# Benchtop sample injector for liquid chromatography (HPLC autosampler)

**Who needs it, and why**
- Builders of chromatography systems place it between their own pump and column. Their customers run long sample lists unattended.

**What it must do**
- Hold at least 100 screw-neck vials of 11.6 x 32 mm, together up to 0.6 kg when filled.
- Inject 1 to 200 µL. All that is drawn from the vial must reach the column.
- Work at 340 bar.
- Inject within 30 s of the command, at 200 µL and from any vial.
- Report a missing vial.
- Collect leaks from the liquid joints, and report them.
- Let the user load vials from the front with one hand, and change wear parts from the front with hand tools.

**What it connects to**
- Pump and column: 10-32 coned ports for 1/16 inch tube.
- Control: D-sub 9 for RS-232, D-sub 25 for remote lines; keys and a display on the unit.
- Mains: IEC C14 inlet; 230 V, and also 100 and 115 V.

**Limits**
- At most 450 mm wide, 520 mm deep and 400 mm high, without plugs and loose tubing.
- At most 25 kg.
- Power budget for drives and electronics: 51 W.
- Indoor laboratory; splashes of water, methanol and acetonitrile.
- Safety to IEC 61010-1; no drive within reach of fingers may push with more than 150 N.

**Business**
- 800 units a year.
- Works cost at most 2,500 US dollars, tooling apart.
- The maker is a sheet-metal and machining shop that also moulds plastics. A mould may have one side slide at most. Assembly is by hand, with a bench press.

## Design

**Inject everything that was drawn**

A fixed loop must be overfilled to hold a known volume, and the surplus is lost. The brief forbids that. I put the needle itself into the high-pressure path. A syringe draws sample into needle and loop, the needle returns to a sealed seat, and a six-port valve turns 60° so that the pump sweeps loop, needle and seat to the column.

The loop is 1.5 m of PEEK tube with a 0.5 mm bore: π/4 × 0.5² × 1500 = 295 µL, enough for 200. The syringe has a 2.3 mm bore and 60 mm of stroke, 249 µL. The price is a joint that opens at every injection and must then hold 340 bar.

**A carousel beats a tray**

A square tray for 100 vials at 14 mm pitch needs two strokes of 126 mm, more to reach the seat, and a beam over the user's hands. On a carousel, rotation replaces one of these strokes. Three rows at radii 99, 112 and 125 mm and a seat at 167 mm need 68 mm of radial travel; I provide 70. Three removable segments hold 39 samples and one wash vial each, so 117 samples. The drives stand behind the bay's curved wall, the needle comes out through a keyhole, and the front stays free of drives.

**One linear drive, used three times**

Traverse, lift and syringe share frame, end plate, carriage, rods and screw. All five axes share one type of 24 V brushed motor, of 20 mN m at 3000 rpm. This serves the cost aim: three different slides would triple the fixtures.

A belt-driven lift would need a brake or constant current to keep the needle seated. A Tr8 x 2 screw holds by itself: its lead angle has a tangent of 2/(π × 7) = 0.09, below the friction I expect of steel on acetal.

- Behind a 2:1 belt the screw gives 0.02 × 2 × 2π/0.002 × 0.28 = 35 N rated at 50 mm/s, and 114 N at the 1.3 A limit.
- The needle hangs 86 mm from the lift's screw, and the bushes sit 30 mm apart. Seating it with 38 N loads each bush with 38 × 86/30 = 109 N. At a friction of 0.11 to 0.17 the lift needs 62 to 75 N, for a moment only.
- The traverse only moves the lift's small mass; friction asks a few newtons of its 35 N.
- The syringe gets a 4:1 belt: 70 N rated. A plunger load of 50 N at 44 mm needs 66 N at a friction of 0.11, but 75 N at 0.17, which is above the rating; this friction is to be measured, and above 0.14 the bushes must sit further apart. Its slot is open to fingers, so its current stops at 0.7 A, which is 123 N.

Two bushes on one rod guide the carriage. On the second rod an acetal shoe floats sideways, so an error in the rods' pitch cannot bind it. The frame is laser-cut and folded 3 mm aluminium; its bearing and rod seats are reamed in line afterwards, since folding alone would not align them.

**Closing 340 bar with a needle**

The needle's tip and a bought PEEK seal share a 60° cone, touching between diameters of 0.6 and 0.9 mm, or 0.35 mm². A spring of about 7.6 N/mm is preloaded by 3 mm and gives another 2 mm on the seat: 38 N. At worst 34 MPa acts over the full 0.9 mm and pushes back with 22 N. The remaining 16 N leave 46 MPa on the contact, above the liquid's 34. Before the pressure comes, the contact bears 38/0.35 = 109 MPa, about PEEK's yield: it beds in, and how long the cone lasts is to be tested.

The needle is 1.3 mm across with 47 mm free below its nut. It buckles at about π² × 193,000 × 0.139/(0.7 × 47)² = 245 N, beyond the lift's 114. Seat, holder and needle are stainless 316, with standard coned ports.

**Holding a vial, noticing a gap**

A withdrawn needle would lift the vial. A sprung arm at the foot of the lift therefore presses on the cap with about 4 N; whether this outdoes the septum's grip is to be tested. A steel strip stands on this arm and rises past an optical sensor as the needle block descends. Over a vial it starts at a lift of 11.7 mm, over an empty place at 14.5 mm. No motor is added, but the decision rests on 2.8 mm. The sensor's board is drawn; the sensor itself isn't in the model yet.

**Turning the carousel and the valve**

Loaded, the carousel is about 2.6 kg at 0.1 m. Reaching 120°/s in 0.2 s takes 0.026 × 10.5 = 0.27 N m. A 9:1 gearhead and a 4:1 belt give 0.02 × 36 × 0.75 = 0.54 N m. The shaft runs in two 6001 bearings on a folded bridge.

The valve asks up to 1.5 N m. Its 51:1 gearhead gives 0.71 rated and 2.3 at the current limit, enough for the 0.2 s of a turn. The position flag sits on the valve's own shaft, so coupling play cannot mislead it.

**Leaks run to one probe**

A moat round the seat drips into a pan under the carousel. A tray lies under the valve. Both drain through a tee into the drip tray below the syringe, where one leak probe stands. A closed dish would hold back a drip from the needle head, unreported. So each vial pocket has a 3 mm hole that reaches past the vial's flat foot, and under it the dish's floor has one of 5 mm, through which the drip falls into the pan. The waste tubes end at the seat's height in a hose open to the air, so they cannot siphon the seat dry. These basins are polypropylene, which stands the solvents.

**Steel behind, moulding in front**

At 800 a year, laser-cut and folded steel needs no dedicated tools, so chassis, bulkhead, panels and most brackets are made that way. A folded front would need welded curves for bay and apron. I mould bezel and door in PC-ABS V0; the bezel's single slide forms the carousel's well.

**Power and wiring**

The transformer gives 24 V × 1.5 A + 15 V × 1 A = 51 VA, so peak movements must follow one another. The driver and processor boards sit on the rear panel. Cables to the lift's frame hang in a free loop between two gripping bushes. The leak probe alone has a five-pin plug, so it cannot be swapped with a light barrier.

**Assembly and service**

Carousel drive, needle unit and syringe drive are built on the bench and lowered into the open chassis. Each lead screw is pressed into its idle bearing while that end is still bare, because the seat block or bracket later covers it. Bulkhead, valve, syringe, front, rear panel and covers follow, then the carousel's dish with its segments, and the door. The seat's cap and fittings are reached with open spanners through the keyhole; the syringe hangs behind a magnetic door.

**Check against the brief**

- Vials: met, 117. Payload 0.6 kg: met by the drive, with 0.27 of its 0.54 N m; the dish's sag has to be worked out with its new plastic.
- Volume: 200 µL met; accuracy at 1 µL to be tested. All sample to the column: met by the flow path; carry-over to be tested.
- 340 bar: to be proof-tested. The needle's seat holds by calculation; valve, seal, loop and fittings are all ordered with a stated rating of 345, a thin margin.
- 30 s: about 12 s of pure motion; ramps and pauses to be tested.
- Missing vial report: not met until the optical sensor is on its board. Leak report: provided. Both thresholds are to be tested. A drip from the needle head over the vials drains through their pockets into the pan; how much of it clings there belongs to the same test.
- One-hand loading: met with the open bay, 304 mm wide and about 125 mm high over the caps, to be tried again with the cover. Front service: met for needle, seal and syringe; missed for the injection valve, which is opened from the right side. Can you accept that? A valve that faces the front needs a new layout of the syringe's bay.
- Ports, sockets and mains: met, with 10-32 ports on the valve, D-sub 9 and 25, and a C14 inlet that selects 100, 115 or 230 V. Keys and display: met, 32 keys and an LCD.
- Size: met, about 415 x 462 x 360 mm of the 450 x 520 x 400 allowed, with the valve's capillaries, the loose pump tube on the cover apart. Mass: estimated at 20 kg, to be weighed.
- 51 W: not shown. The transformer's output is rated for it, and its losses come on top. One motor at its limit takes 24 × 1.3 = 31 W and the wash valve 2.4; the electronics' share has to be added up.
- Solvents: basins met; missed for the front, dish, knob and colour markers, since acetonitrile attacks their PC-ABS and ABS. These parts must change to V0 polypropylene; it is softer, shrinks more and glues badly, so walls, moulds and glued joints have to be worked out again.
- 150 N: to be tested. I calculate 123 N with an efficiency of 28 % for belt and screw; above 34 % the limit is passed, and the current must be cut further. IEC 61010-1 as a whole is missed: a sharp needle moves in an open bay. A clear cover that resists the solvents, and that one hand can lift and leave up, must close the bay; switches on it and on the door must cut the drives' power, as the start/stop key already does. The cover's hinge, its room under the arch and the places of both switches have to be worked out.
- Yearly volume: the chosen processes suit 800. Works cost: not costed, which must be done against the 2,500 dollars before release; the shared module, the single motor type and the untooled sheet metal serve it.

The model that follows still lacks the cover with both switches, the new plastic and the vial sensor. Its release must wait for these, and for your answer on the valve.

design.py (build123d, millimetres) builds the pieces and their assembly, and ends with product, the parts list, where each made piece names the folder of its shop programs. Its other words: bodies: what moves as one, the first standing still; joins: how the copies of a body hold; joints: a tree, each at 0 in the pose drawn; stops: copies that meet at the end of a range; couples: gears, screws, belts and cables; followers: pushed along until they touch; springs: their two ends; cables: drawn only; order: each copy with the way it comes from, and how far; show: about six seconds of the product at work; yearly: how many are made in a year; spec: the ratings, loads, sizes and flows of such a product; drives: what moves each axis; tools: tool points with their payload. Part 1 of 5:

FILE: design.py
"""HPLC autosampler: a vial carousel, a two-axis needle unit, a syringe drive and a six-port injection valve in a bench case."""

import functools
import math
from collections import defaultdict
from contextlib import contextmanager, nullcontext

from build123d import *


# Case
WIDTH, HEIGHT, REAR = 400, 360, 425
FOOT_H, FOOT_D = 11, 26
FACE_R, FACE_CROWN = 950, 105  # the front is a cylinder; its crown stands at y = 0
FACE_BOTTOM, RIM_DEPTH, FACE_EDGE_R, BAY_EDGE_R = 36, 11, 4, 2
WALL, DRAFT, DEEP_DRAFT = 3, 0.6, 1
BODY_HALF, TOP, SEAM, SHOULDER = 190, 359, 96, 322
HOOD_SLOPE = [(15, 236), (SEAM, 298)]  # y, z of the hood's lower edge over the door's wing
CENTRE = (-30, 122)  # the carousel's axis
BAY_HALF, BAY_FLOOR, BAY_BACK_R, WELL_R = 152, 90, 160, 137
APRON_BOW, APRON_R, APRON_DROP = 30, 395, 5
PLINTH_SET, PLINTH_X = 8, (-187, 121)
ARCH_X, LINTEL_Z, LINTEL_R = -150, 255, 2700
ROOF_NOTCH = ((0, 80), 176)  # the x span, and the y from which the bay's roof is open over the needle
KEYHOLE_X = 59
KEYHOLE = [(27, 110), (27, 164), (19, 176), (19, 260)]  # half width, height
BEZEL_BOSSES = [(-165, 52, 346), (165, 52, 346)]  # ends of the screw bosses
BEZEL_LUGS, BEZEL_LUG, GUSSET, NUT_SLOT = [(-171, 22), (108, 22)], (14, 8, 9), (2.2, 50), (7.1, 3.3)  # on the chassis's floor: width, overhang, height
GATE_DEPTH, GATE_Z = 2, (250, 262)  # the land for the gate, on the left rim
DOOR_X, DOOR_RIGHT, DOOR_GAP, MAT_T, FILTER_T = 125.5, 203.5, 0.8, 3, 2  # the door stands proud of the bezel's side, and its wing passes it
DOOR_RIBS_Z, TONGUE_L = (70, 200), 8
POSTS, POST_TIP, POST_D, POST_NOSE_D, POST_SOCKET = [(135, 56), (135, 226)], 17, 10, 7, 4
TRAY_X, TRAY_WALL, TRAY_BACK_Z = (122, 187), 2.5, 48
TRAY_SCREWS, SPIGOT, SPIGOT_D = [(140, 42), (174, 42)], (153, 27), 7
TRAY_OUTLET, SUMP = (140, 44), ((147, 180), (107, 120))  # the mat's window under the spigot, in which the leak sensor stands
MAT_GROOVES, MAT_GROOVE = [(131 + 4 * k, 58) for k in range(13)], (0.6, 86, 0.3)

# Control panel: u to the right, v up the slope, from the panel's origin
PANEL = Plane((0, 23, 300), x_dir=(1, 0, 0), z_dir=(0, -1, 0)).rotated((-12, 0, 0))
PANEL_U, PANEL_TOP, PANEL_BOTTOM, PANEL_ARCH_R, LEDGE = (-182, 178), 41, -20.5, 3000, 5
PLATE_T, SWITCH_T, OVERLAY_T, KEY_RISE = 1.5, 0.4, 0.254, 0.6  # the overlay is 10 mil film
LAMP_D, LIGHT_PIPE_HEAD, LIGHT_PIPE_L = 2.5, 3, 6.2  # the pipes reach down to the lamps on the board
LCD_AT, LCD_WINDOW, LCD_PITCH = (-132, 8), (73, 40), (81, 36)
LED_AT, LED_WINDOW = [(95, 24), (137.5, 24)], (34.5, 14.5)
PAD_AT, PAD_D, ARROW_R = (-70.5, 8), 38, 11
ROUND_KEY_D, SQUARE_KEY = 12, 12.5
ROUND_KEYS = [(-42.5 + 15 * i, 22.5 - 14.5 * j) for i in range(6) for j in range(3)]
SQUARE_KEYS = [(77 + 16 * i, 2 - 15.5 * j) for j in range(2) for i in range(2 * j, 6)]
LAMPS = [*((116.25, 28.5 - 4.5 * i) for i in range(3)), (159, 28.5), (159, 19.5), *((85 + 16 * i, 10.5) for i in range(4)), (100, -10), (100, -16.5)]
PANEL_BOARD_AT, PANEL_BOARD, PANEL_STANDOFF = (48, -22), (124, 56), 8
PANEL_BOARD_HOLES = [(6, 6), (6, 50), (119, 6), (119, 50)]
TAIL_SLOT, TAIL_SLOT_SIZE = (44, 6), (4.5, 38)  # between the key fields

# Sheet metal
SHEET, BRACKET_T, PANEL_T = 1.5, 2, 1
DECK = FOOT_H + SHEET
CHASSIS_HALF, SIDE_HALF, WALL_Z, RAIL_Z, FLANGE = 187.5, 197, 335, 355, 20
INNER_HALF = CHASSIS_HALF - SHEET - 0.2
BULKHEAD_Y, BULKHEAD_LEG_X, PORTAL_Z = 128, 126, 260
COVER_SCREWS = [(x, y) for x in (-119, 119) for y in (106, 415)]
DIMPLE_D, DIMPLE_H = 6.5, 2.5
FEET = [(CENTRE[0] - 120, 16), (CENTRE[0] + 120, 16), (-150, 410), (150, 410)]
OUTLET, OUTLET_Z, OUTLET_HOLE_D, BARB_L, INLET_TOP = (-7, 12), -6.2, 8.2, 14, 14  # its barbs lie so far under the floor
INLET_Z, INLET_WAY = 9.5, 45  # the height and heading of the barb inside
GROMMET_HOLE_D, GROMMET_BORE, TUBE_HOLE = 16, 12.7, (218, 296)  # a plug of three pins or a capillary's nut passes; y, z in the right wall
GRIP_HOLE_D, GRIP_BORE, GRIP_SLOT = 8.2, 6.4, 3.5  # plugged cables go in sideways through the slot
VALVE_WINDOW = ((135, 240), (240, 314))  # y and z spans of the valve's niche in the right panel
HOOKS_Y, HOOK_NECK, HOOK_CATCH = (250, 350), 8, 3
BULKHEAD_SCREWS = {side: [(BULKHEAD_Y + 12, z) for z in zs] for side, zs in ((-1, (274, 305)), (1, (60, 150, 240)))}  # y, z in the side walls
BULKHEAD_FOOT_SCREWS = [(x, BULKHEAD_Y + 12) for x in (136, 172)]
REAR_SCREWS = [(REAR - 12, z) for z in (50, 180, 300)]
SIDE_SCREWS_X, SIDE_SCREWS_Z = 176, (70, 290)
VENTS = [(x, z) for x in range(20, 160, 12) for z in (230, 290)]
INLET_AT, INLET, INLET_PITCH = (-128, 90), (56, 30), 67
SOCKETS_AT = {"Serial socket": (40, 150), "Remote socket": (110, 150)}
D_SUB, D_SUB_H = {"Serial socket": (19.3, 25), "Remote socket": (41.3, 47)}, 10.7  # rear shell and screw pitch of D-sub 9 and 25, IEC 60807
TRANSFORMER_AT, TRANSFORMER_D, TRANSFORMER_H = (-142, 350), 80, 38
EARTH_AT = (-80, 395)
RELIEF_FOOT, RELIEF_SHELF, RELIEF_AT = ((-80, -8), 7), (-62, -26), (-71, -15)  # the cable bracket: x span and half height, the shelf's corner, its bush
RELIEF_ON_REAR = (91, 260)  # x, z

# Boards: Eurocards on the rear panel, and each board's sockets as pins, x, y and turn
BOARD_T, CARD, CARD_STANDOFF = 1.6, (160, 100), 10
CARD_HOLES = [(x, y) for x in (5, CARD[0] - 5) for y in (5, CARD[1] - 5)]
CARDS_AT = {"Driver board": (-165, 125), "Processor board": (-165, 237)}
AXES = ["carousel", "traverse", "lift", "syringe", "valve"]
BARRIERS = ["carousel home", "traverse home", "lift home", "syringe home", "valve load", "valve inject", "vial sensor"]
SOCKETS = {
    "Driver board": {"24 V": (2, 22, 8), **{f"{axis} motor": (2, 62 + 19 * i, 8) for i, axis in enumerate(AXES)}, "wash valve": (2, 151, 40), "control": (14, 100, 91)},
    "Processor board": {"15 V": (2, 9, 50), **{f"{axis} encoder": (4, 62 + 19 * i, 92) for i, axis in enumerate(AXES)},
                        **{name: (3, 151, 79 - 9 * i) for i, name in enumerate(BARRIERS)}, "leak": (5, 151, 16), "control": (14, 100, 9),
                        "panel": (10, 30, 91), "serial": (3, 30, 8), "remote": (4, 52, 8)},
    "Panel board": {"panel": (10, 30, 8), "lcd": (4, 22, 48), "keys": (14, 6, 28, 90)},
    "Needle board": {"vial sensor": (3, 21.5, 31, 90)},
}

# Motor, encoder, gearhead and light barrier
MOTOR_D, MOTOR_L, MOTOR_SHAFT_D, MOTOR_SHAFT_L, MOTOR_PITCH, MOTOR_BOSS_D = 31, 52, 3, 23, 22, 12
SHAFT_PRESS, PINION_PRESS, SHAFT_GRIP = 0.01, 0.02, 6  # a gearhead's steel sun wheel and an aluminium pinion grip the motor's shaft so tightly, over this length
ENCODER_D, ENCODER_L = 26, 12
GEAR_D, GEAR_SHAFT_D, GEAR_SHAFT_L, GEAR_PITCH, GEAR_BOSS_D, GEAR_FLANGE_T = 32, 6, 23, 26, 16, 5
GEAR_L = {"carousel": 38, "valve": 45}  # two and three stages
FORK_EAR, FORK_EAR_T, FORK_H = 9.5, 2.5, 10.8
BELT_PITCH, BELT_W, BELT_T, PITCH_LINE = 3, 9, 1.2, 0.38  # HTD 3M
PULLEY_W, PULLEY_FLANGE_T = 10.4, 0.8
GROOVE_DEPTH, GROOVE_R, TOOTH_R = 1.28, 0.91, 0.3  # HTD 3M, ISO 13050

# Linear module: z along the stroke, the web at y = 0, the cover at x = 0
MODULE_W, MODULE_D, MODULE_L, FRAME_T, END_PLATE_T = 60, 75, 120, 3, 6
SCREW_AT, MOTOR_AT, RODS_AT = (-29, -64), (-44, -22), [(-9, -60), (-49, -60)]
ROD_D, BUSH_D, BUSH_L, LEAD = 8, 10, 10, 2
ROD_PRESS = 0.04  # the rods are so tight in the frame's idle end, where they take the screw's thrust
ROD_PLAY, BUSH_OVER = 0.04, 0.03  # a bush comes oversize inside and out, and closes to this play (E10) in its H7 seat
SHOE_D, SHOE_L, SHOE_FLOAT = 12, 14, 0.5  # the second rod's shoe slides and swivels in the carriage, and takes up the error of the rods' pitch
NUT_D, NUT_Z, NUT_FLANGE, NUT_PITCH_R, NUT_SUNK = 10.2, (-10, 5), (22, 3.5), 8, 7  # flanged Tr8x2 nut, from its flange's underside
PINION_TEETH, PULLEY_TEETH, BELT_Z, PINION_FLANGE = 12, 24, 135.5, 13.5
SCREW_TEETH = {"traverse": PULLEY_TEETH, "lift": PULLEY_TEETH, "syringe": 48}
CARRIAGE_X, CARRIAGE_Y, CARRIAGE_L, CARRIAGE_HOME = (-57, -1), (-78, -50), 40, 96
MOUNT_X, MOUNT_HALF, FOOT_Y = (-14, -44), 10, -30
MOUNTS, DOWELS = [(x, z) for x in MOUNT_X for z in (-MOUNT_HALF, MOUNT_HALF)], [(x, 0) for x in MOUNT_X]  # on the carriage's face
FOOT_HOLES, FOOT_DOWELS = ([(x, FOOT_Y + z) for x, z in spots] for spots in (MOUNTS, DOWELS))  # the same pattern in the idle end
DOWEL_SLOT = 1  # the idle end's second dowel hole is so much longer than wide, and takes up the error of the dowels' pitch
PLATE_SCREWS, ROD_END, SCREW_HOLE_D = [(-6, -13), (-6, -45), (-54, -45)], 2, 14.5
MOTOR_SCREWS = [(MOTOR_AT[0] + side * MOTOR_PITCH / 2, MOTOR_AT[1]) for side in (-1, 1)]
WEB_HOLES, LUG_AT, SPARE_HOLE = [(x, z) for x in (-14, -46) for z in (20, 104)], (-30, 88), (-54, 92)
HOLDER_X, HOLDER_Y, HOLDER_Z = (-27, -1.3), -37, (64, 84)
FORK_AT, HOLDER_SCREWS = (-13.5, 79), [(-11, 79), (-22, 79)]
LID_T, LID_X, LID_Y, LID_Z, LID_LIP = 0.8, 2, (-47, -7), (7, 113), 7
LID_SCREWS, LID_WINDOW = [(-17, 70), (-32, 70)], ((-19, -7), (24, 34))
LID_NOTCHES = [(89, 94), (102, LID_Z[1])]  # in the lip along the web
LID_HOLE_D, LID_HOLE_AT = 2.5, (-2.7, sum(LID_Y) / 2)  # in the lip at the drive's end

# Needle unit: its own y runs outward from the carousel's axis
PATH_ANGLE, SEAT_R, NEEDLE_Y, LIFT_Z = 33, 167, -150, 134
TRAVERSE_Z = LIFT_Z - BRACKET_T + CARRIAGE_Y[0]
UNIT = Pos(*CENTRE) * Rot(0, 0, -PATH_ANGLE)
LIFT_AT = UNIT * Pos(-SCREW_AT[0], SEAT_R - NEEDLE_Y, LIFT_Z)
TRAVERSE_AT = LIFT_AT * Pos(0, FOOT_Y - CARRIAGE_HOME, TRAVERSE_Z - LIFT_Z) * Rot(-90, 0, 0)
TRAVERSE, LIFT, NEEDLE_GIVE, STRIP_GIVE, INTO_SEAT, INTO_VIAL = 70, 63, 2.5, 53, 30.4, 61
ARM_FLANGE, ARM_BEAM, ARM_L = (38, 32, 6), 18, 34
ARM_SCREW, ARM_DOWELS = (0, -3), [(-5.5, 5.5), (5.5, -5.5)]  # the two dowels aim the needle within 0.1
BLOCK_W, BLOCK_H, BLOCK_L, BLOCK_FLOOR, BLOCK_STEP = 22, 26, 50, 4, 14
NEEDLE_OUT = CARRIAGE_Y[0] - ARM_L - NEEDLE_Y  # from the block's root to the needle
RISER_SPAN, RISER_FLANGE = (10, 114), 15

# What carries 340 bar. The ports are 10-32 UNF coned ports for 1/16 inch tube; their depths count from the mouth
TUBE_D, PORT_D, PORT_PITCH, PORT_DRILL, PORT_THREAD, PORT_DEPTH, NUT_GRIP = 1.59, 4.83, 0.794, 4.1, 5, 10, 3.8
CONE_D, CONE_END, CONE_ANGLE, CONE_DEPTH, PORT_PILOT, FERRULE_NOSE = 3.3, 2, 40, 6.2, 1.65, 2.2  # the standard ferrule's cone
NEEDLE_D, NEEDLE_BORE, NEEDLE_BELOW, NEEDLE_SHANK = 1.3, 0.4, 61, 21  # buckles at over 200 N
NEEDLE_TIP, NEEDLE_TAPER, SEAT_ANGLE = (0.6, 0.9), 20, 60  # the diameters between which the tip has the seal's own cone
HOLDER_NOSE, HOLDER_SHOULDER, HOLDER_FLATS, HOLDER_WEB = -9, 4, (7, (-8.5, -4.5)), 1  # from the holder's collar; the flats take a spanner
NOSE_D, STEM_D, COLLAR, CHAMBER_D = 8, 7, (12, 2), 13
GLAND_D, GLAND_L, GLAND_HEAD, GLAND_NOSE_D, RELIEF = 14, 6, (16, 4), 8.7, 2  # the nose reaches down inside the spring; the relief is the undercut of fine threads
NEEDLE_SPRING = {"outer": 11.6, "wire": 1.3, "active_coils": 3, "free_length": 17, "fitted_length": BLOCK_H - BLOCK_FLOOR - GLAND_L - COLLAR[1]}  # 23 to 42 N
NUT_HEAD, NEEDLE_NUT_HEAD, NUT_STAND, LOOP_NUT_STAND = (6.35, 5), (5, 8), 1, 14.5  # flats and height; how far a head stands off its port
SEAT_Z, SEAT_D, SEAT_L, SEAT_HEAD, SEAT_BACK_T = 121, 10, 5.5, (12, 3), 12  # the hexagon stands on the block, and the nut below hangs over the keyhole's sill
CAP_THREAD, CAP_PITCH, SEAT_RELIEF, CAP_TAPPED = 8, 0.5, 1.5, 4.1
SEAT_TOP, SEAT_CAP_Z, SEAT_CAP_FLATS, SEAT_FUNNEL = 7, (3.4, 10), 10, (2.4, 5.6)  # from the seat's shoulder
SEAL_D, SEAL_Z, SEAL_BORE, SEAL_FUNNEL, SEAL_PAD, SEAT_WEB = 4, (5.3, 8.3), 0.5, 2.6, (2.5, 0.3), 0.6
SHELF_W, SHELF_FRONT, MOAT, MOAT_DEPTH, BARB_AT = 32, -13.5, (14, 23), 2, (-11, 5)  # the moat round the seat, and its drain
LOOP_AT, LOOP_R, LOOP_D, LOOP_TURNS = (182, 270, 235), 30, 3.2, 6  # 1.5 m of 0.5 bore hold 295 microlitres
LOOP_TIES = [(LOOP_AT[1] + side * LOOP_R, LOOP_AT[2]) for side in (-1, 1)]  # y, z in the right side
TIE_HOLE_D = 4.8

# Stripper: a sprung arm at the foot of the lift, which holds the vial down. The needle head lifts it by the sensor strip
PIVOT, STRIPPER_RAISED, STRIPPER_SWING = (-79.5, 6), 10, 15  # y, z in the lift module
STRIPPER_AT = LIFT_AT * Pos(SCREW_AT[0], *PIVOT) * Rot(-STRIPPER_RAISED, 0, 0)
STRIPPER_REACH, STRIPPER_BAR, STRIPPER_SCREWS = PIVOT[0] - NEEDLE_Y, (10, 6, 66), [(0, -61.5), (0, -53.5)]  # from the pivot
SOLE_T, HEEL_D, HEEL_H, LEDGE_Y = 4, 11, 6, (-60, -53)  # the heel meets one cap only, and sinks 4 into an empty place
SPRING_AT, TAB_Z, STOP_PROUD = (24.5, -10), 25, 2
SPRING_Z = round(((LIFT_AT.inverse() * STRIPPER_AT) * Pos(0, SPRING_AT[1] - 4.5, STRIPPER_BAR[1] / 2)).position.Z, 2)
STRIPPER_SPRING = {"outer": 8, "wire": 1.1, "active_coils": 6, "free_length": 20.5, "fitted_length": round(TAB_Z - SPRING_Z, 2)}  # 4 N on the vial
STRIP_BACK, STRIP, STRIP_ENDS, STRIP_FORK, STRIP_TOE, STRIP_HEAD = 24, (7, 0.8), 10, (5.6, 10.2), (4.5, 2), 3
STRIP_SLOT, SPACER_T = (STRIP[0] + 0.3, 1.2), 2.5  # width, depth; the spacer closes the slot
STRIP_X = STRIP_SLOT[1] - BLOCK_W / 2 - 0.1
NEEDLE_BOARD, NEEDLE_BOARD_HOLES = (26, 40), [(4, 5), (21.5, 5)]

# Syringe and injection valve
SYRINGE_AT, SYRINGE_Y, STROKE = Pos(183, 220, 44), 112, 60
SYRINGE_X = SYRINGE_AT.position.X + SCREW_AT[0]
SLOT_W, SLOT_Z, NECK = 19, (60, 170), (16, 28, 16)  # the holder's neck: width, height, length
NOSE_T, NOSE_SCREWS = 4, [(-4.3, 8), (4.3, 8)]
PLUNGER_FLOAT = 7  # the hole for the M4 thumb screw, which is tightened at home where the barrel has centred the plunger
BARREL_Z, HEAD_BLOCK = (170, 240), (26, 26, 24)
SYRINGE_PORT, SYRINGE_NOSE, SYRINGE_WASHER, SYRINGE_BORE = (6.35, 5.5), 6, (5.4, 0.5), 0.8  # 1/4-28 UNF flat-bottom port: the nose seats on a washer, and the collar stays clear
HEAD_SCREWS, COIL_AT = [(SYRINGE_X + side * 9.5, BARREL_Z[1] + 17) for side in (-1, 1)], (SYRINGE_X, BARREL_Z[1] + 9)
LEAK_X, LEAK_Z, LEAK_SCREWS, LEAK_CLIP_Z, LEAK_LEAD_AT = 175, (52, 90), (64, 80), 155, (170, 220)
LEAD_CLAMP_AT, LEAD_CLAMP_REACH = (174, 187), 5.5
VALVE_AXIS, VALVE_D, VALVE_TURN, VALVE_PITCH, VALVE_GEAR = (176, 292), 36, 60, 46, 51
VALVE_CLOCK = 90  # from the rotor's flat to the start of its first groove
VALVE_EARS, VALVE_BRACKET_HALF, VALVE_SHAFT_L, VALVE_PILOT_D = (85, 148), 31, 30, 16
VALVE_FLAG_R, VALVE_FLAG_L, VALVE_FLAG_BACK, VALVE_FLAG_SCREW = 17, 12, 17.5, (0, 7.5)  # from the valve's mounting face
COUPLING_D, COUPLING_L, COUPLING_HUB_L, TENON, SHAFT_FLAT = 25, 32, 11, (5, 3.5), 2.5  # Oldham coupling: it takes 2 of offset and 1 degree
VALVE_BRACKET_SCREWS = [(x, VALVE_AXIS[1] + z) for x in (100, 133) for z in (-22, 22)]
VALVE_TRAY_X, VALVE_TRAY_W, VALVE_TRAY_Z, VALVE_TRAY_WALL, VALVE_TRAY_FALL = (128, 199), 36, (245, 257), 2, 3  # under the valve from its shaft to its nuts
VALVE_TRAY_DRAIN, VALVE_TRAY_DRAIN_Z, VALVE_TRAY_TAB = (135.5, VALVE_AXIS[0]), 233, (32, 2)
VALVE_TRAY_SCREWS = [(VALVE_AXIS[0] + side * 10, 238) for side in (-1, 1)]
TEE_AT, VENT_L, VENT_BORE, VENT_TUBES, VENT_HOLE = (108, 163, SPIGOT[1]), 20, 5, [(-1.2, 0), (1.2, 0)], (3, -8.5)  # where the leaks join, and the waste's air break
VENT_D, VENT_PITCH, VENT_THREAD_L, VENT_RELIEF, VENT_NECK_D, VENT_BARB, VENT_NUT_T = 8, 0.5, 6, 1.5, 6.8, (7.3, 3), 3
TEE_D, TEE_CLIP_AT = 5.3, (TEE_AT[0], TEE_AT[1] + 5)  # the tee's branch, and the clip that holds it over the floor

# Carousel
SPIDER_ANGLE, SEGMENTS, SEGMENT_TURN = -97, 3, 30
DISH_R, DISH_WALL, DISH_Z, RIM_Z, DECK_Z = 142, 2.5, 86, (94, 105), 111
TROUGH_R, SEGMENT_H, RIB_T, SEGMENT_EASE = (85.5, 133), 15, 14, 1.5  # the ribs are wider than the spider's arms, so a segment lifts past these
ROWS, COLUMNS, COLUMN_STEP, FIRST_POCKET, WASH_POCKET = (125, 112, 99), 13, 8, 7, 112
POCKET_D, POCKET_DEPTH = 12.2, 12.5  # for 11.6 x 32 vials
POCKET_DRAIN, DRAIN_D = 4.4, (3, 5)  # a pocket's drain lies so far inward from its middle, and reaches past the vial's flat foot; its width in the segment and in the dish
DISC_D, DISC_T = 150, 6
SPIDER_R, SPIDER_T, SPIDER_TIP, WAIST, FLANK_R = 136, 10, 9, 29, 147
SPIDER_SCREW_R, CARRIER_PIN_R, DRIVE_PIN_R = 45, 62, 20
KNOB_D, KNOB_H, CAP_H, CAP_WALL, LOBES = 48, 23, 8, 1.8, 7
KNOB_THREAD = 8
BRIDGE_Z, BRIDGE_HALF, BRIDGE_Y, HOUSING_H, HOUSING_PITCH_R = 42, 54, (-54, 222), 28, 23.5
MOTOR_PLATE, MOTOR_PLATE_PITCH, BELT_TAKE_UP, HUB_R = (64, 44), 48, 4, 32
SPINDLE_D, WHEEL_TEETH, WHEEL_Z, WHEEL_FLAG_R, CAROUSEL_GEAR, DRIVE_CENTRES = 12, 96, 18, 36, 9, 192
WHEEL_HUB_Z, WHEEL_SCREW_Z, SPINDLE_FLAT, SPINDLE_FLAT_Z = (10, 20), 15, 0.8, (WHEEL_Z + 11, WHEEL_Z + 19)
PAN_R, PAN_Z, PAN_WALL, PAN_FALL, SPOUT = 143, (66, 81.5), 2, (1, -45), (34, 177.5)  # its floor's slope and the way it falls; the spout's width and reach
PAN_LEGS, PAN_DRAIN, PAN_DRAIN_Z = [(x, y) for x in (-38, 38) for y in (-42, 110)], PAN_R - 5.5, 52

# Metric screws: pitch, clearance hole
PITCH, CLEAR = {2: 0.4, 3: 0.5, 4: 0.7, 5: 0.8, 8: 1.25}, {3: 3.4, 4: 4.5, 5: 5.5, 8: 9}
COUNTERSINK, ROD_SINK, PILOT = 6.8, 9, 2.3  # for ISO 10642 M3 and M4, and for 2.9 tapping screws
CLINCH, TOOTHED_T = {3: 4.2, 4: 5.4}, 0.4  # holes for clinch nuts and standoffs; an M3 toothed washer pressed flat
FIT, REAMING = 0.02, 0.16  # by which a reamed or bored seat is tight or free; what the drill leaves
BEARING_FIT, HUB_PRESS = 0.01, 0.03  # N7 on an outer ring; the hub on its spindle
CUT, KEEP, STANDING = Mode.SUBTRACT, Mode.INTERSECT, (Align.CENTER, Align.CENTER, Align.MIN)
UP, DOWN, LEFT, RIGHT, FRONT, BACK = (0, 0, 1), (0, 0, -1), (-1, 0, 0), (1, 0, 0), (0, -1, 0), (0, 1, 0)


# Features

def tan(degrees):
    return math.tan(math.radians(degrees))


def polar(r, degrees):
    return r * math.cos(math.radians(degrees)), r * math.sin(math.radians(degrees))


def about(middle, size):
    return middle - size / 2, middle + size / 2


def pair(spot, pitch):
    return [(spot[0] + side * pitch / 2, spot[1]) for side in (-1, 1)]


def point(axis, level, spot):
    """The point at a level along an axis; spot holds the other two coordinates, in the order x, y, z."""
    return {"x": (level, *spot), "y": (spot[0], level, spot[1]), "z": (*spot, level)}[axis]


def seat(at, way):
    """A place whose z points along way."""
    return Plane(at, x_dir=BACK if abs(way[0]) == 1 else RIGHT, z_dir=way).location


def outline(corners, radius=0):
    """A polygon; a corner's third number is its own radius."""
    with BuildSketch() as sketch:
        with BuildLine():
            Polyline([c[:2] for c in corners], close=True)
        make_face()
        for corner in corners:
            if r := corner[2] if len(corner) > 2 else radius:
                fillet(sketch.vertices().sort_by_distance((*corner[:2], 0))[0], r)
    return sketch.sketch


def rectangle(us, vs, radius=0):
    return outline([(us[0], vs[0]), (us[1], vs[0]), (us[1], vs[1]), (us[0], vs[1])], radius)


def windows(size, spots, radius=0):
    with BuildSketch() as sketch:
        with Locations(*spots):
            RectangleRounded(*size, radius) if radius else Rectangle(*size)
    return sketch.sketch


def hexagon(flats, spots=((0, 0),)):
    with BuildSketch() as sketch:
        with Locations(*spots):
            RegularPolygon(flats / 2, 6, major_radius=False)
    return sketch.sketch


def folded(path, t):
    """The section of a sheet that lies to the left of a right-angled path, bent with an inside radius of t."""
    ways = [(Vector(b) - Vector(a)).normalized() for a, b in zip(path, path[1:])]
    right, left = [], []
    for at, before, after in zip(path, [ways[0], *ways], [*ways, ways[-1]]):
        turn = round(before.cross(after).Z)
        inner = Vector(at) + Vector(UP).cross(before + after if turn else before) * t
        right.append((*at, {1: 2 * t, 0: 0, -1: t}[turn]))
        left.append((inner.X, inner.Y, {1: t, 0: 0, -1: 2 * t}[turn]))
    return outline(right + left[::-1])


def prism(axis, span, sketch, mode=Mode.ADD, taper=0):
    """Extrudes a sketch along x, y or z, from one level to another."""
    plane = {"x": Plane.YZ, "y": Plane.XZ, "z": Plane.XY}[axis]
    way = Vector(point(axis, math.copysign(1, span[1] - span[0]), (0, 0)))
    faces = (Pos(point(axis, span[0], (0, 0))) * plane.location * sketch).faces()
    extrude([f if f.normal_at().dot(way) > 0 else -f for f in faces], abs(span[1] - span[0]), taper=taper, mode=mode)


def block(xs, ys, zs, mode=Mode.ADD):
    prism("z", zs, rectangle(xs, ys), mode)


def rounds(axis, span, d, spots=((0, 0),), mode=Mode.ADD, taper=0):
    length, way = abs(span[1] - span[0]), point(axis, math.copysign(1, span[1] - span[0]), (0, 0))
    with Locations(*(seat(point(axis, span[0], spot), way) for spot in spots)):
        if taper:
            Cone(d / 2, d / 2 - length * tan(taper), length, align=STANDING, mode=mode)
        else:
            Cylinder(d / 2, length, align=STANDING, mode=mode)


def holes(axis, span, d, spots=((0, 0),), sink=0):
    """Holes from the first level to the second; sink is the diameter of a countersink or lead-in at the mouth."""
    rounds(axis, span, d, spots, CUT)
    if sink:
        rounds(axis, (span[0], span[0] + math.copysign((sink - d) / 2, span[1] - span[0])), sink, spots, CUT, 45)


def tapped(axis, span, d, spots=((0, 0),)):
    """Blind threads, with the tap drill running three pitches deeper."""
    holes(axis, span, d, spots)
    holes(axis, (span[0], span[1] + math.copysign(3 * PITCH[d], span[1] - span[0])), d - PITCH[d], spots)


def dowelled(axis, span, d, spots=((0, 0),)):
    """Blind reamed holes, with the drill running a little deeper."""
    holes(axis, span, d, spots)
    holes(axis, (span[0], span[1] + math.copysign(1.2, span[1] - span[0])), round(d - REAMING, 1), spots)


def turned(profile, mode=Mode.ADD):
    """Revolves corners (radius, z) about z."""
    revolve(Plane.XZ * outline(profile), Axis.Z, mode=mode)


def dimples(plane, spots, t):
    """Sinks dimples for screw heads into the sheet that lies under the plane."""
    r, top = DIMPLE_D / 2, (Align.CENTER, Align.CENTER, Align.MAX)
    with Locations(*(plane.location * Pos(*spot, -t) for spot in spots)):
        Cone(r, r + DIMPLE_H, DIMPLE_H, align=top)
    with Locations(*(plane.location * Pos(*spot) for spot in spots)):
        Cone(r, r + DIMPLE_H, DIMPLE_H, align=top, mode=CUT)
        Cylinder(CLEAR[3] / 2, DIMPLE_H + t, align=top, mode=CUT)


# Bezel, door and drip tray

def face_y(z):
    return FACE_R - math.sqrt(FACE_R**2 - (z - FACE_CROWN) ** 2)


def lintel_z(x):
    return LINTEL_Z - LINTEL_R + math.sqrt(LINTEL_R**2 - (x - ARCH_X) ** 2)


@functools.cache
def behind_face(depth):
    """All that lies more than depth behind the curved front."""
    with BuildPart() as body:
        rounds("x", (-WIDTH, WIDTH), 2 * (FACE_R - depth), [(FACE_R, FACE_CROWN)])
        block((-WIDTH, WIDTH), (-100, REAR + 10), (-100, 2 * HEIGHT), KEEP)
    return body.part


@functools.cache
def under_lintel(grow):
    """All that lies under the arch, which falls toward the rear by its draft."""
    with BuildPart() as body:
        with Locations(Pos(ARCH_X, RIM_DEPTH, LINTEL_Z) * Rot(-90 - DEEP_DRAFT, 0, 0) * Pos(0, LINTEL_R)):
            Cylinder(LINTEL_R + grow, 3 * REAR, rotation=(0, 0, 90))
        block((-WIDTH, WIDTH), (-100, REAR + 10), (-100, HEIGHT), KEEP)
    return body.part


@functools.cache
def flared(xs, zs, at, draft=DRAFT):
    """A box along y that has these sizes at y = at, and widens toward the rear by its draft."""
    sides = [(y, (y - at) * tan(draft)) for y in (-80, REAR)]
    with BuildPart() as body:
        prism("z", (-100, 2 * HEIGHT), outline([(xs[0] - g, y) for y, g in sides] + [(xs[1] + g, y) for y, g in sides[::-1]]))
        prism("x", (-WIDTH, WIDTH), outline([(y, zs[0] - g) for y, g in sides] + [(y, zs[1] + g) for y, g in sides[::-1]]), KEEP)
    return body.part


@functools.cache
def bay_room(grow):
    """The bay: a floor that drops over the apron, the arched roof, and a back wall round the carousel."""
    x, y = CENTRE
    half, floor = BAY_HALF + grow, BAY_FLOOR - grow
    with BuildPart() as room:
        add(flared(about(x, 2 * half), (0, HEIGHT), 0, -DEEP_DRAFT))
        prism("x", (-WIDTH, WIDTH), outline([(-3 * APRON_BOW, floor - 3 * APRON_DROP), (0, floor, 150 + grow), (REAR, floor + REAR * tan(DRAFT)), (REAR, HEIGHT), (-3 * APRON_BOW, HEIGHT)]), KEEP)
        with BuildSketch():
            with Locations(CENTRE):
                Circle(BAY_BACK_R + grow)
            add(rectangle((-WIDTH, WIDTH), (-100, y + 20)))
        extrude(amount=HEIGHT, mode=KEEP)
        add(under_lintel(grow), mode=KEEP)
    return room.part


def panel_outline(inset=0):
    with BuildSketch() as sketch:
        add(rectangle((PANEL_U[0] + inset, PANEL_U[1] - inset), (-60, PANEL_TOP - inset)))
        with Locations((ARCH_X, PANEL_BOTTOM - PANEL_ARCH_R)):
            Circle(PANEL_ARCH_R + inset, mode=CUT)
        fillet(sketch.vertices(), max(3 - inset, 2))
    return sketch.sketch


@functools.cache
def front_body(inset):
    """The bezel as a full body that runs out to the rear: frame, apron and plinth, less the bay, the door's corner and the keypad's recess."""
    half, bow_y = WIDTH / 2 - inset, APRON_R - APRON_BOW
    frame = flared((-half, half), (FACE_BOTTOM + inset, HEIGHT - inset), 30)
    with BuildPart() as apron:
        rounds("z", (0, BAY_FLOOR + 5), 2 * (APRON_R - inset), [(CENTRE[0], bow_y)])
        add(frame, mode=KEEP)
    with BuildPart() as plinth:
        rounds("z", (0, BAY_FLOOR), 2 * (APRON_R - PLINTH_SET - inset), [(CENTRE[0], bow_y)])
        block((-WIDTH, WIDTH), (PLINTH_SET + inset, REAR), (0, BAY_FLOOR))
        add(flared((PLINTH_X[0] + inset, PLINTH_X[1] - inset), (FOOT_H - 2 * inset, FACE_BOTTOM + 15), 15), mode=KEEP)
    with BuildPart() as corner:
        add(under_lintel(inset))
        x = CENTRE[0] + BAY_HALF + WALL - inset
        prism("z", (0, HEIGHT), outline([(x - 100 * tan(DRAFT), -100), (WIDTH, -100), (WIDTH, 2 * REAR), (x + 2 * REAR * tan(DRAFT), 2 * REAR)]), KEEP)
    with BuildPart() as recess:
        loft([(Pos(0, -depth, 0) * (PANEL.offset(-PLATE_T - inset) * panel_outline(-inset - depth * tan(2)))).face() for depth in (0, 20)], ruled=True)
    with BuildPart() as body:
        add(frame)
        add(behind_face(inset), mode=KEEP)
        if not inset:
            front = body.faces().filter_by(GeomType.CYLINDER).sort_by(SortBy.AREA)[-1]
            fillet(front.edges().sort_by(Axis.Z)[1:], FACE_EDGE_R)
        add(apron.part)
        add(plinth.part)
        for room in (corner.part, bay_room(inset), recess.part):
            add(room, mode=CUT)
        if not inset:
            jamb_z, middle = (BAY_FLOOR + LINTEL_Z) / 2, CENTRE[0]
            jamb_and_lintel = [(middle - BAY_HALF, face_y(jamb_z), jamb_z), (middle, face_y(lintel_z(middle)), lintel_z(middle))]
            for blend in (jamb_and_lintel, [(middle, -APRON_BOW, BAY_FLOOR - APRON_DROP)], [(middle, -APRON_BOW, FACE_BOTTOM)]):
                fillet([min(body.edges(), key=lambda edge: (edge @ 0.5 - Vector(at)).length) for at in blend], BAY_EDGE_R)
    return body.part


def hood_section(inset):
    half = BODY_HALF - inset
    return outline([(-half, 200, 0), (half, 200, 0), (half, TOP - inset), (-half, TOP - inset)], max(3 - inset, 1.8))


@functools.cache
def behind_rim():
    with BuildPart() as room:
        add(behind_face(RIM_DEPTH))
        add(bay_room(WALL), mode=CUT)
    return room.part


def gate_land(reach):
    with BuildPart() as land:
        block((-WIDTH / 2 - reach, 1 - WIDTH / 2), (0, SEAM), GATE_Z)
        add(behind_face(RIM_DEPTH - GATE_DEPTH), mode=KEEP)
        add(behind_face(RIM_DEPTH), mode=CUT)
    return land.part


def bezel_lugs():
    """Gusseted lugs with a slot for a nut, by which the bezel can carry the instrument."""
    (w, over, h), (t, top), (flats, high) = BEZEL_LUG, GUSSET, NUT_SLOT
    with BuildPart() as lugs:
        for x, y in BEZEL_LUGS:
            with BuildPart() as lug:
                fork = [(w / 2, DECK), (w / 2, top), (w / 2 - t, top), (w / 2 - t, DECK + h)]
                prism("y", (y + over, -20), outline([(x + u, z) for u, z in fork] + [(x - u, z) for u, z in fork[::-1]]), taper=-DRAFT)
                prism("x", about(x, 2 * w), outline([(y + over, DECK), (y + over, DECK + h), (0, top), (-20, top), (-20, DECK)]), KEEP)
                for end, less in ((y - 4.1, 0), (0, 1.5)):
                    prism("y", (end, y + over), rectangle(about(x, flats - less), (DECK + WALL + less / 3, DECK + WALL + high - less / 3)), CUT, -DRAFT)
            add(lug.part)
        add(front_body(WALL / 2), mode=KEEP)
    return lugs.part


@functools.cache
def bezel_blank():
    with BuildPart() as hood:
        prism("y", (SEAM, 5), hood_section(0), taper=-DRAFT)
        prism("y", (SEAM, 5), hood_section(2.2), CUT, taper=DRAFT)
        prism("x", (-WIDTH, 0), outline([(0, 100), (REAR, 100), (REAR, SHOULDER + 5), (0, SHOULDER)]), CUT)
        prism("x", (0, WIDTH), outline([(0, 100), (REAR, 100), (REAR, HOOD_SLOPE[1][1]), *HOOD_SLOPE[::-1], (0, HOOD_SLOPE[0][1])]), CUT)
        add(behind_face(WALL - 0.3), mode=KEEP)
    with BuildPart() as bosses:
        for x, y, z in BEZEL_BOSSES:
            rounds("y", (y, -5), 6, [(x, z)], taper=-DRAFT)
        add(front_body(WALL / 2), mode=KEEP)
    with BuildPart() as roof_notch:
        (left, right), front = ROOF_NOTCH
        prism("z", (200, HEIGHT), outline([(left, front, 6), (right, front, 6), (right + 5, REAR), (left - 5, REAR)]))
        add(under_lintel(-1), mode=CUT)
    with BuildPart() as bezel:
        add(front_body(0))
        add(front_body(WALL), mode=CUT)
        add(behind_rim(), mode=CUT)
        add(hood.part)
        add(gate_land(0.2))
        add(bosses.part)
        add(bezel_lugs())
        for x, y, z in BEZEL_BOSSES:
            rounds("y", (y, y - 12), PILOT + 0.1, [(x, z)], CUT, DRAFT)
        loft([(Pos(0, depth, 0) * (PANEL.offset(-PLATE_T) * panel_outline(LEDGE - depth * tan(2)))).face() for depth in (-1, 6)], ruled=True, mode=CUT)
        add(roof_notch.part, mode=CUT)
        keyhole = outline([(KEYHOLE_X + w, z) for w, z in KEYHOLE] + [(KEYHOLE_X - w, z) for w, z in KEYHOLE[::-1]], 4)
        prism("y", (CENTRE[1] + 100, CENTRE[1] + 170), keyhole, CUT, -DRAFT)
        holes("z", (BAY_FLOOR - 10, BAY_FLOOR + 5), 2 * WELL_R, [CENTRE])
    return bezel.part


def make_bezel():
    with BuildPart() as bezel:
        add(bezel_blank())
        holes("z", (DECK, DECK + BEZEL_LUG[2] + 1), CLEAR[4], BEZEL_LUGS)
    return bezel.part


@functools.cache
def door_body(inset):
    """The door as a full body that runs out to the rear."""
    lintel = [(x, lintel_z(x) - DOOR_GAP - inset) for x in (DOOR_X - 20, WIDTH / 2 - 35, WIDTH / 2 + 20)]
    with BuildPart() as body:
        add(flared((DOOR_X + 0.3 + inset, DOOR_RIGHT - inset), (FACE_BOTTOM + inset, HEIGHT), 10))
        add(behind_face(inset), mode=KEEP)
        if not inset:
            fillet(body.faces().filter_by(GeomType.CYLINDER)[0].edges().sort_by(Axis.X)[-1], FACE_EDGE_R)
        with BuildSketch(Plane.XZ.offset(-RIM_DEPTH)):
            with BuildLine():
                ThreePointArc(*lintel)
                Polyline(lintel[0], (lintel[0][0], 2 * HEIGHT), (lintel[2][0], 2 * HEIGHT), lintel[2])
            make_face()
        extrude(amount=REAR + 10, dir=(0, 1, tan(DRAFT)), both=True, mode=CUT)
    return body.part


@functools.cache
def door_wing(thickness=None):
    """The door's return along the right side, which rises under the hood; without a thickness, as a full body."""
    (y0, z0), (y1, z1), outside = *HOOD_SLOPE, DOOR_RIGHT
    with BuildPart() as wing:
        add(flared((outside - 20, outside), (FACE_BOTTOM, HEIGHT), 10))
        if thickness:
            add(flared((-10, outside - thickness), (0, HEIGHT + 10), 10), mode=CUT)
        prism("x", (DOOR_X, WIDTH), outline([(0, 0), (BULKHEAD_Y - 1, 0), (BULKHEAD_Y - 1, z1 - 1.5), (y1, z1 - 2), (y0 + 10, z0 - 2), (y0 + 8, z0 - 5), (0, z0 - 6)]), KEEP)
        add(behind_face(RIM_DEPTH - 2), mode=KEEP)
    return wing.part


def make_door():
    """Sockets locate it on the posts, where magnets hold it; tongues behind the side panel keep its wing from swinging."""
    y, inner, outer, mouth = BULKHEAD_Y - 1, CHASSIS_HALF + 0.3, SIDE_HALF - PANEL_T - 0.3, POST_TIP + POST_SOCKET
    with BuildPart() as ribs:
        for z in DOOR_RIBS_Z:
            prism("y", (y + TONGUE_L, 0), rectangle((inner, DOOR_RIGHT), about(z, 1.2)), taper=-DRAFT)
        prism("z", (0, HEIGHT), outline([(inner - 1.3, 0), (DOOR_RIGHT - 2, 0), (DOOR_RIGHT - 1, y), (outer, y), (outer - 0.1, y + TONGUE_L - 3), (outer - 2, y + TONGUE_L), (inner + 2, y + TONGUE_L), (inner + 0.1, y + TONGUE_L - 3)]), KEEP)
        rounds("y", (mouth, 0), 10.4, POSTS, taper=-DRAFT)
        add(behind_face(WALL / 2), mode=KEEP)
    with BuildPart() as door:
        add(door_body(0))
        add(door_body(WALL), mode=CUT)
        add(behind_face(RIM_DEPTH - 2), mode=CUT)
        add(door_wing(WALL))
        add(ribs.part)
        holes("y", (mouth, POST_TIP), POST_NOSE_D + 0.3, POSTS, POST_NOSE_D + 1.7)
        holes("y", (POST_TIP, POST_TIP - 3), 6.1, POSTS)
        for x, z in POSTS:
            rounds("y", (POST_TIP - 3, face_y(z) + WALL), 4.5, [(x, z)], CUT, DRAFT)
    return door.part


@functools.cache
def tray_body(inset):
    """The drip tray as a full body that runs out upward."""
    with BuildPart() as body:
        prism("z", (FOOT_H + inset, 120), rectangle((TRAY_X[0] + 0.5 + inset, TRAY_X[1] - 0.5 - inset), (PLINTH_SET + inset, BULKHEAD_Y - 0.4 - inset), 4 - inset), taper=-DRAFT)
    return body.part


@functools.cache
def tray_rim():
    """All that lies under the tray's rim, which rises at the back and along the bay's wall."""
    low, x = FACE_BOTTOM - 0.5, TRAY_X[0] + 2 * TRAY_WALL
    with BuildPart() as body:
        prism("x", (100, WIDTH), outline([(-20, 0), (-20, low), (BULKHEAD_Y - 14, low), (BULKHEAD_Y - 6, TRAY_BACK_Z), (160, TRAY_BACK_Z), (160, 0)]))
        prism("x", (100, x), outline([(17, low), (18, BAY_FLOOR - 4), (BULKHEAD_Y - 7, BAY_FLOOR - 4), (BULKHEAD_Y - 6, low)]))
    return body.part


def tray_blank():
    with BuildPart() as tray:
        add(tray_body(0))
        add(tray_body(TRAY_WALL), mode=CUT)
        add(tray_rim(), mode=KEEP)
    return tray.part


def make_drip_tray():
    with BuildPart() as tray:
        add(tray_blank())
        holes("y", (BULKHEAD_Y - 5, BULKHEAD_Y + 1), CLEAR[3], TRAY_SCREWS)
        holes("y", (BULKHEAD_Y - 5, BULKHEAD_Y + 1), SPIGOT_D, [SPIGOT])
        holes("z", (FOOT_H, FOOT_H + TRAY_WALL), OUTLET_HOLE_D, [TRAY_OUTLET])
    return tray.part


def make_tray_mat():
    with BuildPart() as mat:
        prism("z", (0, MAT_T), rectangle((TRAY_X[0] + 3.5, TRAY_X[1] - 3.5), (PLINTH_SET + 3, BULKHEAD_Y - 3.5), 3))
        prism("z", (0, MAT_T), rectangle(*SUMP, 3), CUT)
        prism("z", (MAT_T, MAT_T - MAT_GROOVE[2]), windows(MAT_GROOVE[:2], MAT_GROOVES), CUT)
        holes("z", (0, MAT_T), 14.5, [TRAY_OUTLET])
    return mat.part


def make_spigot():
    with BuildPart() as spigot:
        turned([(2, 10), (4.6, 10), (5, 9.6), (5, 0), (3.54, 0), (3.54, -2.6), (3.85, -2.6), (3.1, -5), (3.1, -5.5), (2.75, -5.5), (2.75, -9), (3.1, -9), (2.5, -12), (2, -12)])
    return spigot.part


def valve_tray_body(inset):
    """The valve's tray as a full body; its floor falls toward the drain."""
    (left, right), (low, rim), y = VALVE_TRAY_X, VALVE_TRAY_Z, VALVE_AXIS[0]
    with BuildPart() as body:
        prism("z", (rim, low), rectangle((left + inset, right - inset), about(y, VALVE_TRAY_W - 2 * inset), 5 - inset), taper=DEEP_DRAFT)
        with Locations(Pos(left, y, low + inset) * Rot(0, -VALVE_TRAY_FALL, 0)):
            Box(WIDTH, WIDTH, 100, align=STANDING, mode=KEEP)
        fillet(body.faces().sort_by(Axis.Z)[0].edges(), 3 - inset)
    return body.part


def valve_tray_hollow():
    with BuildPart() as room:
        add(valve_tray_body(VALVE_TRAY_WALL))
        rounds("z", (VALVE_TRAY_DRAIN_Z, VALVE_TRAY_Z[0] + 2 * VALVE_TRAY_WALL), 4, [VALVE_TRAY_DRAIN], taper=-DRAFT)
    return room.part


def valve_tray_blank():
    (w, t), wall, top = VALVE_TRAY_TAB, CHASSIS_HALF - SHEET, VALVE_TRAY_Z[0] + 3 * VALVE_TRAY_WALL
    with BuildPart() as tray:
        add(valve_tray_body(0))
        rounds("z", (VALVE_TRAY_DRAIN_Z, top), 6.4, [VALVE_TRAY_DRAIN], taper=-2)
        prism("z", (top, VALVE_TRAY_DRAIN_Z), rectangle((wall - t, wall), about(VALVE_AXIS[0], w)), taper=DRAFT)
        add(valve_tray_hollow(), mode=CUT)
    return tray.part


def make_valve_tray():
    """It reaches out through the chassis's wall, and leads the valve's leaks to the drip tray and its sensor."""
    with BuildPart() as tray:
        add(valve_tray_blank())
        holes("x", (CHASSIS_HALF - 5, CHASSIS_HALF), CLEAR[3], VALVE_TRAY_SCREWS)
    return tray.part


def make_waste_vent():
    """A nut holds it in a shelf at z = 0, and it grips the waste and purge tubes. Its cross hole keeps their wide hose open to the air, so that nothing siphons."""
    neck, low, (barb, barb_l), (d, z) = VENT_NECK_D / 2, -VENT_L, VENT_BARB, VENT_HOLE
    with BuildPart() as vent:
        turned([(0, 3), (5.6, 3), (6, 2.6), (6, 0), *fine_thread(VENT_D, 0, -VENT_THREAD_L, VENT_RELIEF),
                (neck, -VENT_THREAD_L), (neck, low + barb_l), (barb / 2, low + barb_l), (neck - 0.3, low), (0, low)])
        holes("z", (low, 0), VENT_BORE)
        holes("z", (3, 0), 1.55, VENT_TUBES)
        holes("y", (-VENT_D, VENT_D), d, [(0, z)])
    return vent.part

def make_door_post():
    length, r, nose = BULKHEAD_Y - POST_TIP, POST_D / 2, POST_NOSE_D / 2
    with BuildPart() as post:
        turned([(0, 0), (r - 0.4, 0), (r, 0.4), (r, length - 8), (nose, length - 6.5), (nose, length - 0.5), (nose - 0.5, length), (0, length)])
        tapped("z", (0, 9), 4)
    return post.part


# Keypad and displays, built on the panel's plane

LCD_HOLES = [(LCD_AT[0] + i * LCD_PITCH[0] / 2, LCD_AT[1] + j * LCD_PITCH[1] / 2) for i in (-1, 1) for j in (-1, 1)]
ARROW_KEYS = [(PAD_AT[0] + u, PAD_AT[1] + v) for u, v in (polar(ARROW_R, 90 * k) for k in range(4))]
PANEL_STUDS = [(PANEL_BOARD_AT[0] + u, PANEL_BOARD_AT[1] + v) for u, v in PANEL_BOARD_HOLES]


def panel_windows(zs, lamp_d):
    prism("z", zs, windows(LCD_WINDOW, [LCD_AT], 1), CUT)
    prism("z", zs, windows(LED_WINDOW, LED_AT, 1), CUT)
    holes("z", zs, lamp_d, LAMPS)


def make_keypad_plate():
    zs = (0, -PLATE_T)
    with BuildPart() as plate:
        prism("z", zs, panel_outline(0.4))
        panel_windows(zs, LAMP_D)
        holes("z", zs, CLINCH[3], LCD_HOLES + PANEL_STUDS)
        prism("z", zs, windows(TAIL_SLOT_SIZE, [TAIL_SLOT], 1.5), CUT)
    return plate.part


def make_switch_foil():
    """A snap dome of 2 N lies in each of its keys."""
    with BuildPart() as foil:
        prism("z", (0, SWITCH_T), panel_outline(0.4))
        key_domes(SWITCH_T)
        panel_windows((0, SWITCH_T), LIGHT_PIPE_HEAD + 0.2)
    return foil.part


def key_domes(level, mode=Mode.ADD):
    """The embossed keys and the cursor pad with its four bumps, standing on that level."""
    zs = (level, level + KEY_RISE)
    rounds("z", zs, ROUND_KEY_D, ROUND_KEYS, mode, 45)
    rounds("z", zs, PAD_D, [PAD_AT], mode, 45)
    for key in SQUARE_KEYS:
        loft([Pos(0, 0, level + rise) * windows((SQUARE_KEY - 2 * rise,) * 2, [key], 3 - rise).face() for rise in (0, KEY_RISE)], ruled=True, mode=mode)
    rounds("z", (zs[1], zs[1] + KEY_RISE / 2), 9, ARROW_KEYS, mode, 60)


def make_keypad_overlay():
    """One closed, clear film over keys, displays and lamps, which keeps splashes out."""
    with BuildPart() as overlay:
        prism("z", (0, OVERLAY_T), panel_outline(0.4))
        key_domes(OVERLAY_T)
        key_domes(0, CUT)
    return overlay.part


def make_display_filter():
    with BuildPart() as pane:
        prism("z", (0, FILTER_T), windows((LED_WINDOW[0] - 0.2, LED_WINDOW[1] - 0.2), [(0, 0)], 1))
    return pane.part


def make_light_pipe():
    """Its head lies between the plate and the overlay."""
    with BuildPart() as pipe:
        rounds("z", (0, SWITCH_T), LIGHT_PIPE_HEAD)
        rounds("z", (0, -LIGHT_PIPE_L), LAMP_D - 0.1)
    return pipe.part


def make_lcd():
    with BuildPart() as lcd:
        prism("z", (-PANEL_STANDOFF - BOARD_T, -PANEL_STANDOFF), windows((LCD_PITCH[0] + 7, LCD_PITCH[1] + 10), [LCD_AT]))
        prism("z", (-PANEL_STANDOFF, -PLATE_T - 0.3), windows((LCD_WINDOW[0] + 2, LCD_WINDOW[1] + 2), [LCD_AT]))
        prism("z", (-PLATE_T - 0.3, SWITCH_T - 0.1), windows((LCD_WINDOW[0] - 0.4, LCD_WINDOW[1] - 0.4), [LCD_AT], 1))
        holes("z", (-PANEL_STANDOFF, -PANEL_STANDOFF - BOARD_T), CLEAR[3], LCD_HOLES)
    return lcd.part


# Sheet metal case

NEEDLE_RISER_AT = LIFT_AT * Pos(0, FOOT_Y - CARRIAGE_HOME, -LIFT_Z)
SYRINGE_RISER_AT = Pos(SYRINGE_AT.position.X, SYRINGE_AT.position.Y)
BRIDGE_FEET = [(side * (BRIDGE_HALF + 9), y) for side in (-1, 1) for y in (BRIDGE_Y[0] + 12, 80, BRIDGE_Y[1] - 12)]
NEEDLE_RISER_FEET = [(x, y) for x in (-MODULE_W - 9, 9) for y in (RISER_SPAN[0] + 10, RISER_SPAN[1] - 10)]
SYRINGE_RISER_FEET = [(x, FOOT_Y + side * 31) for x in MOUNT_X for side in (-1, 1)]
BRIDGE_SCREWS, NEEDLE_RISER_SCREWS, SYRINGE_RISER_SCREWS = (
    [tuple((at * Pos(*foot)).position)[:2] for foot in feet] for at, feet in ((Pos(*CENTRE), BRIDGE_FEET), (NEEDLE_RISER_AT, NEEDLE_RISER_FEET), (SYRINGE_RISER_AT, SYRINGE_RISER_FEET)))

BULKHEAD_NUTS = TRAY_SCREWS + [(LEAK_X, z) for z in LEAK_SCREWS] + HEAD_SCREWS + [LEAD_CLAMP_AT]
REAR_NUTS = [(side * SIDE_SCREWS_X, z) for side in (-1, 1) for z in SIDE_SCREWS_Z] + pair(INLET_AT, INLET_PITCH)
RELIEF_HOLES = WEB_HOLES[1::2]
RELIEF_SCREWS = [(RELIEF_ON_REAR[0] + x, RELIEF_ON_REAR[1]) for x, _ in RELIEF_HOLES]


def make_chassis():
    half, floor, step_z = CHASSIS_HALF, (FOOT_H, DECK), HOOD_SLOPE[1][1] + 1
    with BuildPart() as chassis:
        prism("y", (-APRON_BOW, REAR), folded([(-half, WALL_Z), (-half, FOOT_H), (half, FOOT_H), (half, WALL_Z)], SHEET))
        prism("x", (-WIDTH, -half + 8), outline([(-50, 0), (17, 0), (17, 190), (40, SHOULDER - 1), (SEAM + 1, SHOULDER - 1), (SEAM + 1, HEIGHT), (-50, HEIGHT)]), CUT)
        prism("x", (PLINTH_X[1] - 0.5, WIDTH), outline([(-50, 0), (BULKHEAD_Y, 0), (BULKHEAD_Y, step_z), (SEAM + 1, step_z), (SEAM + 1, HEIGHT), (-50, HEIGHT)]), CUT)
        with BuildSketch(Plane.XY.offset(FOOT_H)):
            add(rectangle((-half + 8, PLINTH_X[1]), (-50, 16)))
            with Locations((CENTRE[0], APRON_R - APRON_BOW)):
                Circle(APRON_R - PLINTH_SET - WALL - 1, mode=CUT)
        extrude(amount=SHEET, mode=CUT)
        block((PLINTH_X[1] - WALL - 1, WIDTH), (-50, 17), floor, CUT)
        holes("z", floor, CLINCH[3], FEET)
        holes("z", floor, 4, [EARTH_AT])
        holes("z", floor, CLEAR[3], BULKHEAD_FOOT_SCREWS)
        holes("z", floor, CLEAR[4], BRIDGE_SCREWS + NEEDLE_RISER_SCREWS + SYRINGE_RISER_SCREWS + BEZEL_LUGS)
        holes("z", floor, CLEAR[5], [TRANSFORMER_AT])
        holes("z", floor, OUTLET_HOLE_D, [OUTLET])
        holes("z", floor, TIE_HOLE_D, [TEE_CLIP_AT])
        for side, spots in BULKHEAD_SCREWS.items():
            holes("x", (0, side * WIDTH), CLEAR[3], spots + REAR_SCREWS)
        holes("x", (0, WIDTH), VALVE_D + 2, [VALVE_AXIS])
        block((0, WIDTH), about(VALVE_AXIS[0], VALVE_TRAY_W + 1), (VALVE_TRAY_Z[0] + 2.5, VALVE_TRAY_Z[1] + 0.5), CUT)
        holes("x", (0, WIDTH), CLINCH[3], VALVE_TRAY_SCREWS)
        holes("x", (0, WIDTH), TIE_HOLE_D, LOOP_TIES)
        holes("x", (0, WIDTH), GROMMET_HOLE_D, [TUBE_HOLE])
        slots = [(y + (HOOK_NECK + HOOK_CATCH) / 2, z) for y in HOOKS_Y for z in (FACE_BOTTOM + PANEL_T / 2, SHOULDER - 1 - PANEL_T / 2)]
        prism("x", (-WIDTH, WIDTH), windows((HOOK_NECK + HOOK_CATCH + 1, 1.6), slots), CUT)
    return chassis.part


def make_bulkhead():
    half, y, web = INNER_HALF, BULKHEAD_Y, (BULKHEAD_Y, BULKHEAD_Y + SHEET)
    low, high, tab_y = DECK + 2 * SHEET + 1, RAIL_Z - 2 * SHEET - 1, BEZEL_BOSSES[0][1]
    with BuildPart() as bulkhead:
        prism("y", web, outline([(-half + 4, PORTAL_Z), (BULKHEAD_LEG_X, PORTAL_Z, 3), (BULKHEAD_LEG_X, low), (half - 4, low), (half - 4, high), (-half + 4, high)]))
        prism("x", (BULKHEAD_LEG_X, half - 6), folded([(y, low + 5), (y, DECK), (y + FLANGE, DECK)], SHEET))
        prism("x", (-half + 6, half - 6), folded([(y + SHEET, high - 5), (y + SHEET, RAIL_Z), (SEAM, RAIL_Z)], SHEET))
        for x, _, z in BEZEL_BOSSES:
            prism("x", about(x, 20), folded([(SEAM + 2, RAIL_Z), (tab_y, RAIL_Z), (tab_y, z - 5)], SHEET))
            holes("y", (tab_y, tab_y + SHEET), CLEAR[3], [(x, z)])
        prism("z", (low + 2, PORTAL_Z), folded([(half - 10, y), (half, y), (half, y + FLANGE)], SHEET))
        prism("z", (PORTAL_Z, high - 2), folded([(-half, y + FLANGE), (-half, y), (-half + 10, y)], SHEET))
        for side, spots in BULKHEAD_SCREWS.items():
            holes("x", (side * WIDTH, 0), CLINCH[3], spots)
        holes("z", (DECK, DECK + SHEET), CLINCH[3], BULKHEAD_FOOT_SCREWS)
        holes("z", (RAIL_Z, RAIL_Z - SHEET), CLINCH[3], COVER_SCREWS[::2])
        prism("y", web, windows((SLOT_W, SLOT_Z[1] - SLOT_Z[0]), [(SYRINGE_X, sum(SLOT_Z) / 2)], 1), CUT)
        holes("y", web, CLINCH[3], BULKHEAD_NUTS)
        holes("y", web, CLEAR[4], POSTS + VALVE_BRACKET_SCREWS)
        holes("y", web, SPIGOT_D + 2, [SPIGOT])
        holes("y", web, 15.5, [COIL_AT])
        holes("y", web, 8, [(x, z - 2) for x, _, z in BEZEL_BOSSES])  # for the driver
        holes("y", web, GROMMET_HOLE_D, [LEAK_LEAD_AT])
        prism("y", web, windows((60, 30), [(-110, 300), (0, 300)], 6), CUT)
    return bulkhead.part


def card_holes(card):
    return [(CARDS_AT[card][0] + x, CARDS_AT[card][1] + z) for x, z in CARD_HOLES]
